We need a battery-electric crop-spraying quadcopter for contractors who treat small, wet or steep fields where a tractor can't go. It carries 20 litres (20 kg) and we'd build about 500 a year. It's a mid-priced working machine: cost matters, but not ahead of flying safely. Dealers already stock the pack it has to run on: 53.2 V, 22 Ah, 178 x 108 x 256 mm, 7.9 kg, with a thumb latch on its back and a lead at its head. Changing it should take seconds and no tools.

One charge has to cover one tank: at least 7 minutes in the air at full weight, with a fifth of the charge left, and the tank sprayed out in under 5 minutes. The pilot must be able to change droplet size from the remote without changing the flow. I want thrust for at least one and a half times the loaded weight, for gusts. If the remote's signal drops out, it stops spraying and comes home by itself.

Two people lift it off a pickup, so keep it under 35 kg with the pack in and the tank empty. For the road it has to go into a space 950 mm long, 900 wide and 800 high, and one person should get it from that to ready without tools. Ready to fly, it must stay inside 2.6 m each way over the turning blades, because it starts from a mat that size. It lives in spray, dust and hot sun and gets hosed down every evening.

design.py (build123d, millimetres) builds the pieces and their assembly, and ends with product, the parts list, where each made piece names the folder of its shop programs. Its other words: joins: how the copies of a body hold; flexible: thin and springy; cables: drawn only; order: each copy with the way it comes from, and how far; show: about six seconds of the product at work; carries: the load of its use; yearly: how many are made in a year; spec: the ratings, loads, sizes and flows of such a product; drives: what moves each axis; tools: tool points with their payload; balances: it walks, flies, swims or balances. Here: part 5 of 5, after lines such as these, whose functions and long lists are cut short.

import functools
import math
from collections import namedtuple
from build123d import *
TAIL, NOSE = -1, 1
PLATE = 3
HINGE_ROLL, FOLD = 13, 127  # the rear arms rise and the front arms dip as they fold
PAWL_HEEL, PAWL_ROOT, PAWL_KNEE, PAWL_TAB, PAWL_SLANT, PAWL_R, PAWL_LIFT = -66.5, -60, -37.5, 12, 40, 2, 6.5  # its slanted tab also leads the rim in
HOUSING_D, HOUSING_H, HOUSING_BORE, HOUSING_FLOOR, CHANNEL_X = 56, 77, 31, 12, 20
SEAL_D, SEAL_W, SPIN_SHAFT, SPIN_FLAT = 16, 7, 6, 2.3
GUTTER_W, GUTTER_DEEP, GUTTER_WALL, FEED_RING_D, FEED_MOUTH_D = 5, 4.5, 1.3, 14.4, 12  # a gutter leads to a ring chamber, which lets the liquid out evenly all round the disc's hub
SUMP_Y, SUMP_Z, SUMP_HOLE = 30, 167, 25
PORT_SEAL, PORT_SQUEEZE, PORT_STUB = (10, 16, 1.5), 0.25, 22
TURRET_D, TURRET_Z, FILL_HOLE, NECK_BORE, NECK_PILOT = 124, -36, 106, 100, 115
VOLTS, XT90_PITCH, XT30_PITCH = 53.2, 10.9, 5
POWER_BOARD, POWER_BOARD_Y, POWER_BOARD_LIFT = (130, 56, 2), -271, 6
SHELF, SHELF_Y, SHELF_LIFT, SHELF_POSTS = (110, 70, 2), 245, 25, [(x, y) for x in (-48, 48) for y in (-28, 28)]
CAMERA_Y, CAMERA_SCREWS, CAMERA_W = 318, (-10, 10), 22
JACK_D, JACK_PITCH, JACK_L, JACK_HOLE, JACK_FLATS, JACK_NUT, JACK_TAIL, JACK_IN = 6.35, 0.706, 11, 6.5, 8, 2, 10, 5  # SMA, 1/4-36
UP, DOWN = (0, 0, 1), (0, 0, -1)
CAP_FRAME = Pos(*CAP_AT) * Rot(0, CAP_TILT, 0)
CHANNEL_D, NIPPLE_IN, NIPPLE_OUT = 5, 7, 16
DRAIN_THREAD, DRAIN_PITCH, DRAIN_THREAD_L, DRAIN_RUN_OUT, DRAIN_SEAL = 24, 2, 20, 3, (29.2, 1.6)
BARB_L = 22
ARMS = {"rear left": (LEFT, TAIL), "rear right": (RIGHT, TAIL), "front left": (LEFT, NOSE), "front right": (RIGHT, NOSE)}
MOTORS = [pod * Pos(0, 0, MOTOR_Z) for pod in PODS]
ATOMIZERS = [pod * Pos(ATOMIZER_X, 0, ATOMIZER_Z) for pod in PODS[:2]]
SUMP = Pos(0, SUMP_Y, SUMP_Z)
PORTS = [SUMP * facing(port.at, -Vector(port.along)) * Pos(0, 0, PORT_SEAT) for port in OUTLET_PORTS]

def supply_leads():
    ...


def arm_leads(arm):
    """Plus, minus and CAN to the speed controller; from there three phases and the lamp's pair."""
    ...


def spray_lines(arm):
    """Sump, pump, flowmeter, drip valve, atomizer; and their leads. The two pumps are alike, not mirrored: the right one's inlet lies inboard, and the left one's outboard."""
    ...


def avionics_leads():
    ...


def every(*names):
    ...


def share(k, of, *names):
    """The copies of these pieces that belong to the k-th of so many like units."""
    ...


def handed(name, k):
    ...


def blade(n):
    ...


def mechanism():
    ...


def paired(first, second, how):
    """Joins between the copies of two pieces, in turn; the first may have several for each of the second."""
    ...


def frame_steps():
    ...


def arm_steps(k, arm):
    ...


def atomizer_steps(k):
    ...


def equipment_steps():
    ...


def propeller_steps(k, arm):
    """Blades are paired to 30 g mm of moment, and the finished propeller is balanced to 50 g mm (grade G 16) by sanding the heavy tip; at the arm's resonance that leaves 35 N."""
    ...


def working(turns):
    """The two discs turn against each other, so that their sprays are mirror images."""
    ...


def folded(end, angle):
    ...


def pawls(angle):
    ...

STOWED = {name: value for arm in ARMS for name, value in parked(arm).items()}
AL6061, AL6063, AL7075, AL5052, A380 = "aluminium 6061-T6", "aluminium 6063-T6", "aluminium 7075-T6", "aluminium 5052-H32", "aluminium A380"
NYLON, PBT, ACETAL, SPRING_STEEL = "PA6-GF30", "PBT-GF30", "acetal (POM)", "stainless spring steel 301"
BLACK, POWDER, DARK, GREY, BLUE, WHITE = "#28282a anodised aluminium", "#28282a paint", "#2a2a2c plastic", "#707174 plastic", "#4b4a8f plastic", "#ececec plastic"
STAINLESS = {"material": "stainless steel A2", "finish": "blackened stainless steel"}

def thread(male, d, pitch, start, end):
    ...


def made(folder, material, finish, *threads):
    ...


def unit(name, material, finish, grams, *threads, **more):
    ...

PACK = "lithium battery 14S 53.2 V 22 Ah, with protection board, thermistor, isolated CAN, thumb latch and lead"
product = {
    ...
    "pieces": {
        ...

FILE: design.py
        "Drain plug": made("drain_plug", ACETAL, DARK, thread(True, DRAIN_THREAD, DRAIN_PITCH, (0, 0, DRAIN_THREAD_L), (0, 0, DRAIN_RUN_OUT))),
        "Drain seal": {"bought": "ORING 24x2", "material": "rubber FKM"},
        "Port seal": unit("flat sealing washer 10 x 16 x 1.5", "rubber FKM", "black rubber", 0.3),
        "Hose barb": unit("bulkhead hose barb M10x1 x 22 for 6 mm hose, sealing face", "stainless steel 316", "stainless steel", 21, thread(True, 10, 1, (0, 0, 0), (0, 0, -PORT_STUB))),
        "Level probe": unit("liquid presence sensor, barrel M10x1 x 22, 5 V", "PP", "black plastic", 8, thread(True, 10, 1, (0, 0, 0), (0, 0, -PORT_STUB))),
        "Pump": unit("diaphragm pump with brushless motor and driver, 53 V 80 W, 2.5 L/min at 4 bar", "PA6-GF30", "black plastic", 240),
        "Pump rotor": unit("diaphragm pump with brushless motor and driver, 53 V 80 W, 2.5 L/min at 4 bar", "aluminium", "black paint", 60),
        "Pump screw": {"bought": "ISO7380 M3x6", **STAINLESS},
        "Flowmeter": unit("turbine flowmeter 5 V, 0.3 to 6 L/min", "PP", "white plastic", 30),
        "Flowmeter screw": {"bought": "ISO7380 M3x30", **STAINLESS},
        "Drip valve": unit("anti-drip check valve, opens at 0.3 bar, push-in socket and spigot for 6 mm hose", "PP", "white plastic", 6),
        "Battery hanger": made("battery_hanger", AL5052, BLACK),
        "Hanger screw": {"bought": "ISO7380 M3x5", **STAINLESS},
        "Battery catch": made("battery_catch", ACETAL, DARK),
        "Catch screw": {"bought": "ISO10642 M3x10", **STAINLESS},
        "Battery": unit(PACK, "PC-ABS", "#2b2b2d plastic", 7900),
        "Battery latch": unit(PACK, "PA6", "#2b2b2d plastic", 10),
        "Battery socket": unit("keyed anti-spark panel socket with shrouded 7 mm pins, 150 A, 300 A peak, and four signal pins", "PA6", "#e0b818 plastic", 18),
        "Socket screw": {"bought": "ISO7380 M3x6", **STAINLESS},
        "Battery plug": unit("keyed anti-spark plug with sunk 7 mm sleeves, 150 A, 300 A peak, and four signal sleeves", "PA6", "#e0b818 plastic", 16),
        "Power board": made("power_board", "FR4", "green"),
        "Board spacer": unit("hexagon standoff M3 x 6, with a 3 mm stud, 5.5 across flats, brass", "brass", "nickel", 1.4, thread(False, 3, 0.5, (0, 0, POWER_BOARD_LIFT), (0, 0, POWER_BOARD_LIFT - 5)), thread(True, 3, 0.5, (0, 0, 0), (0, 0, -PLATE))),
        "Board screw": {"bought": "ISO7380 M3x6", **STAINLESS},
        "Arm plug": unit("XT90PW board socket with its plug, 45 A, 90 A peak", "PA6", "#e0b818 plastic", 15),
        "Branch plug": unit("XT30(2+2) board socket with its plug, 15 A and two signal pins", "PA6", "#e0b818 plastic", 2),
        "Power module": unit("potted power module 53 V to 12 V and 5 V, 60 W", "aluminium", "black paint", 40),
        "Pump switch": unit("potted pump control module 53 V, CAN, two outputs of 2 A", "aluminium", "black paint", 35),
        "Flight controller": unit("spraying flight controller 5 V 5 W with accelerometers, gyros, barometer and CAN", "aluminium", "black paint", 90),
        "Radio receiver": unit("2.4 GHz control and video receiver 12 V 5 W with two aerial sockets", "ABS", "black plastic", 45),
        "Aerial jack": unit("SMA bulkhead jack 1/4-36 x 11 on a coaxial pigtail", "brass", "gold", 4, thread(True, JACK_D, JACK_PITCH, (0, 0, 0), (0, 0, -JACK_L))),
        "Jack nut": unit("SMA panel nut 1/4-36, 8 across flats", "brass", "gold", 0.4, thread(False, JACK_D, JACK_PITCH, (0, 0, 0), (0, 0, JACK_NUT))),
        "Aerial": unit("sealed 2.4 GHz sleeve dipole aerial 10 x 190, 2 dBi, with SMA plug", "TPU", "black plastic", 16, thread(False, JACK_D, JACK_PITCH, (0, 0, 0), (0, 0, JACK_IN))),
        "Shelf": made("shelf", AL5052, BLACK),
        "Standoff": unit("hexagon standoff M3 x 25, with a 3 mm stud, 5.5 across flats, brass", "brass", "nickel", 5, thread(False, 3, 0.5, (0, 0, SHELF_LIFT), (0, 0, SHELF_LIFT - 8)), thread(True, 3, 0.5, (0, 0, 0), (0, 0, -PLATE))),
        "Shelf screw": {"bought": "ISO7380 M3x8", **STAINLESS},
        "Satellite receiver": unit("satellite receiver with compass 5 V 1 W, CAN", "ABS", "black plastic", 45),
        "Camera": unit("sealed video camera 12 V 2 W", "aluminium", "black paint", 50, *[thread(False, 3, 0.5, (x, 0, 0), (x, 0, -7)) for x in CAMERA_SCREWS]),
        "Camera screw": {"bought": "ISO7380 M3x8", **STAINLESS},
    },
    **mechanism(),
    # Every screw that runs in metal is fitted with medium threadlocker, and those that pass through have nylon-insert nuts.
    "joins": [
        *paired("Leg dowel", "Leg mount", "press"), *paired("Hinge bush", "Arm end", "press"), *[join for pin in ("Hinge pin", "Root dowel") for join in paired(pin, [handed("Arm root", k) for k in range(4)], "press")],
        *paired("Motor shaft", "Motor bell", "press"), *paired("Blade bush", [blade(n) for n in range(8)], "press"), *paired("Shaft seal", "Atomizer housing", "press"),
        *paired("Bearing outer", "Motor base", "press"), *paired("Bearing inner", "Motor shaft", "press"),  # light fits; shoulders and circlips take the thrust
        *paired("Skid pad", "Skid", "press"), *paired("Front pad", "Skid", "press"), *paired("Phase bush", "Motor base", "press"), *paired("Lead bush", "Stalk clamp", "press"),  # rubber that grips by its stretch or squeeze
        *paired("Grommet", "Nose lower plate", "press"), *paired("Cap gasket", "Filler cap", "press"), *paired("Vent valve", "Filler cap", "press"),
        *paired("Supply grommet", "Tail upper plate", "press"), *paired("Hose bush", "Stalk", "press"), *paired("Sump strainer", "Drain plug", "press"),
        *paired("Battery plug", "Battery socket", "press"), *paired("Atomizer plug", "Atomizer motor", "press"),  # their contact springs hold them, and they are pulled by hand
        *paired("Drip valve", "Flowmeter", "press"),  # a push-in collet with an O-ring
        *paired("Motor mount", [handed("Arm tube", k) for k in range(4)], "clamp"), *paired("Stalk clamp", [handed("Arm tube", k) for k in range(2)], "clamp"),
        *paired([handed("Arm tube", k) for k in range(4)], "Arm end", "glue"), *paired("Stator", "Motor base", "glue"), *paired("Magnet ring", "Motor bell", "glue"),
        *paired("Atomizer cap", "Stalk", "glue"), *paired("Tail lens", "Tail tray", "glue"),
        *paired(every("Power module", "Pump switch"), "Nose lower plate", "glue"), *paired("Flight controller", "Nose upper plate", "glue"),  # these five stand on adhesive foam pads, and can be peeled off
        *paired("Radio receiver", "Nose upper plate", "glue"), *paired("Satellite receiver", "Shelf", "glue"),
        *paired("Filler neck", "Tank", "weld"), *paired("Sump outlet", "Tank", "weld"), *paired("Tank lug", "Tank", "weld"),
        *paired("Arm plug", "Power board", "solder"), *paired("Branch plug", "Power board", "solder"),  # only the socket of each pair is soldered; its plug is on the lead
        *paired("Filler basket", "Filler neck", "rests"),
        *paired("Battery latch", "Tail upper plate", "snap"), *[["Battery-1", catch, "snap"] for catch in every("Battery catch")],  # the battery stands on the hangers' ledges; a thumb on its latch and a pull on its strap free it
    ],
    "drives": [
        *[{"joint": f"{arm} rotor", "by": share(k, 4, "Stator", "Magnet ring"), "rated": 7.2, "peak": 14, "speed": 16200} for k, arm in enumerate(ARMS)],
        *[{"joint": f"{hand} disc", "by": share(k, 2, "Atomizer motor", "Atomizer shaft"), "rated": 0.15, "peak": 0.25, "speed": 120000} for k, hand in enumerate(("left", "right"))],
        *[{"joint": f"{hand} pump", "by": share(k, 2, "Pump", "Pump rotor"), "rated": 0.2, "peak": 0.35, "speed": 21000} for k, hand in enumerate(("left", "right"))],
    ],
    "tools": [{"on": "Tank-1", "at": [0, SUMP_Y, 375], "payload_kg": 20}],  # the liquid
    "balances": True,
    # Rails
    #   53.2 V, 128 A in a full, spraying hover at 51 kg; the flight controller keeps it under 280 A: battery with its own cut-out and thermistor, 8 AWG pair, anti-spark plug, varnished power board.
    #       Four XT90 plugs, minus on the side of their cut corners, and 12 AWG pairs feed the speed controllers (29 A behind and 26 A in front at about 1,950 rpm, 78 A for seconds at 2,700).
    #       Each drives its stator by three 10 AWG phase leads (54 A for the 6.4 N m of a rear rotor in that hover, 60 A at the rated 7.2, 118 A at the peak), without sensors or brake.
    #       Four XT30(2+2) plugs carry power and CAN: to the two atomizer motors (7 A, fuses 10 A, drivers built in, a plug at each motor), to the pump switch (3 A, fuse 5 A)
    #       and to the power module (1 A, fuse 5 A). Each has a sand-filled ceramic fuse 6.3 x 32 of its own, which breaks 10 kA DC, five times what the pack can give,
    #       so that a fault in the spraying gear can't stop the avionics. The fuses sit in clips, and are changed from behind with the tail's tray let down.
    #   53.2 V, 1.5 A each: the pump switch feeds the two pumps (drivers built in), by one lead each.
    #   12 V, 0.1 A each: a speed controller feeds its pod's lamp board; the power board's converter, behind a ceramic fuse 5 x 20, feeds the status lamp.
    #   12 V and 5 V, 2 A: the power module feeds the flight controller, and through it the radio receiver, camera, satellite receiver, flowmeters and level probe.
    # A CAN lead runs from the flight controller to each speed controller, and a coaxial lead from the radio receiver to each of the two aerials.
    # The pack sends its cell voltages, current and temperature through the plug's signal pins to the power board's CAN, and so by the avionics' branch to the flight controller.
    # Under load only a short circuit opens its cut-out; a weak cell or heat raises a warning, and bars the next take-off.
    # Failsafe: if the remote's signal is lost, pumps and atomizers stop and the craft hovers for 3 s, then flies home and lands; without a satellite fix it lands where it is.
    # A first warning from the pack, or the loss of its messages, sends it home too, and a second lands it at once. None of these stops a rotor in the air.
    # There is no stop button on a flying craft: the drives are disarmed over CAN once it has landed, or by the pilot's guarded emergency stop; pulling the battery's plug isolates everything.
    "cables": [*supply_leads(), *[c for arm in ARMS for c in arm_leads(arm)], *spray_lines("rear left"), *spray_lines("rear right"), *avionics_leads()],
    "order": [*frame_steps(), *[step for k, arm in enumerate(ARMS) for step in arm_steps(k, arm)], *atomizer_steps(0), *atomizer_steps(1), *equipment_steps(),
              *[step for k, arm in enumerate(ARMS) for step in propeller_steps(k, arm)]],
    "show": [
        {"light": True, "seconds": 0.2},
        {"move": working(3), "seconds": 2.6, "steady": True},
        {"move": pawls(PAWL_LIFT), "seconds": 0.2},
        {"move": {name: value + working(3).get(name, 0) for name, value in STOWED.items()}, "seconds": 1},
        {"move": folded(NOSE, FOLD) | pawls(0), "seconds": 1},
        {"move": folded(TAIL, FOLD), "seconds": 1},
    ],
    "carries": [{"on": ["Tank-1"], "newtons": 200}],
    "spec": {
        "grams": 26500,
        "volts": VOLTS,
        "watts": 6800,
        "loads": [{"on": f"Motor mount-{k + 1}", "newtons": 240, "way": UP, "at": motor.position} for k, motor in enumerate(MOTORS)],  # full thrust, nearly twice that of a full hover
        "flows": [{"of": "water", "bar": 0.04, "in": (CAP_FRAME * Pos(0, 0, TURRET_Z)).position, "out": SUMP.position, "bore": 4},  # filler to sump, sump to each pump's hose, hose to each ring chamber
                  *[{"of": "water", "bar": 0.04, "in": SUMP.position, "out": (port * Pos(0, 0, BARB_L - 1)).position, "bore": 4} for port in PORTS[:2]],
                  *[{"of": "water", "bar": 0.1, "in": (at * Pos(CHANNEL_X, 0, HOUSING_H + NIPPLE_OUT - 1)).position, "out": (at * Pos(-(FEED_RING_D + SPIN_SHAFT) / 4, 0, -GUTTER_DEEP / 2)).position, "bore": 3.5} for at in ATOMIZERS]],
    },
}
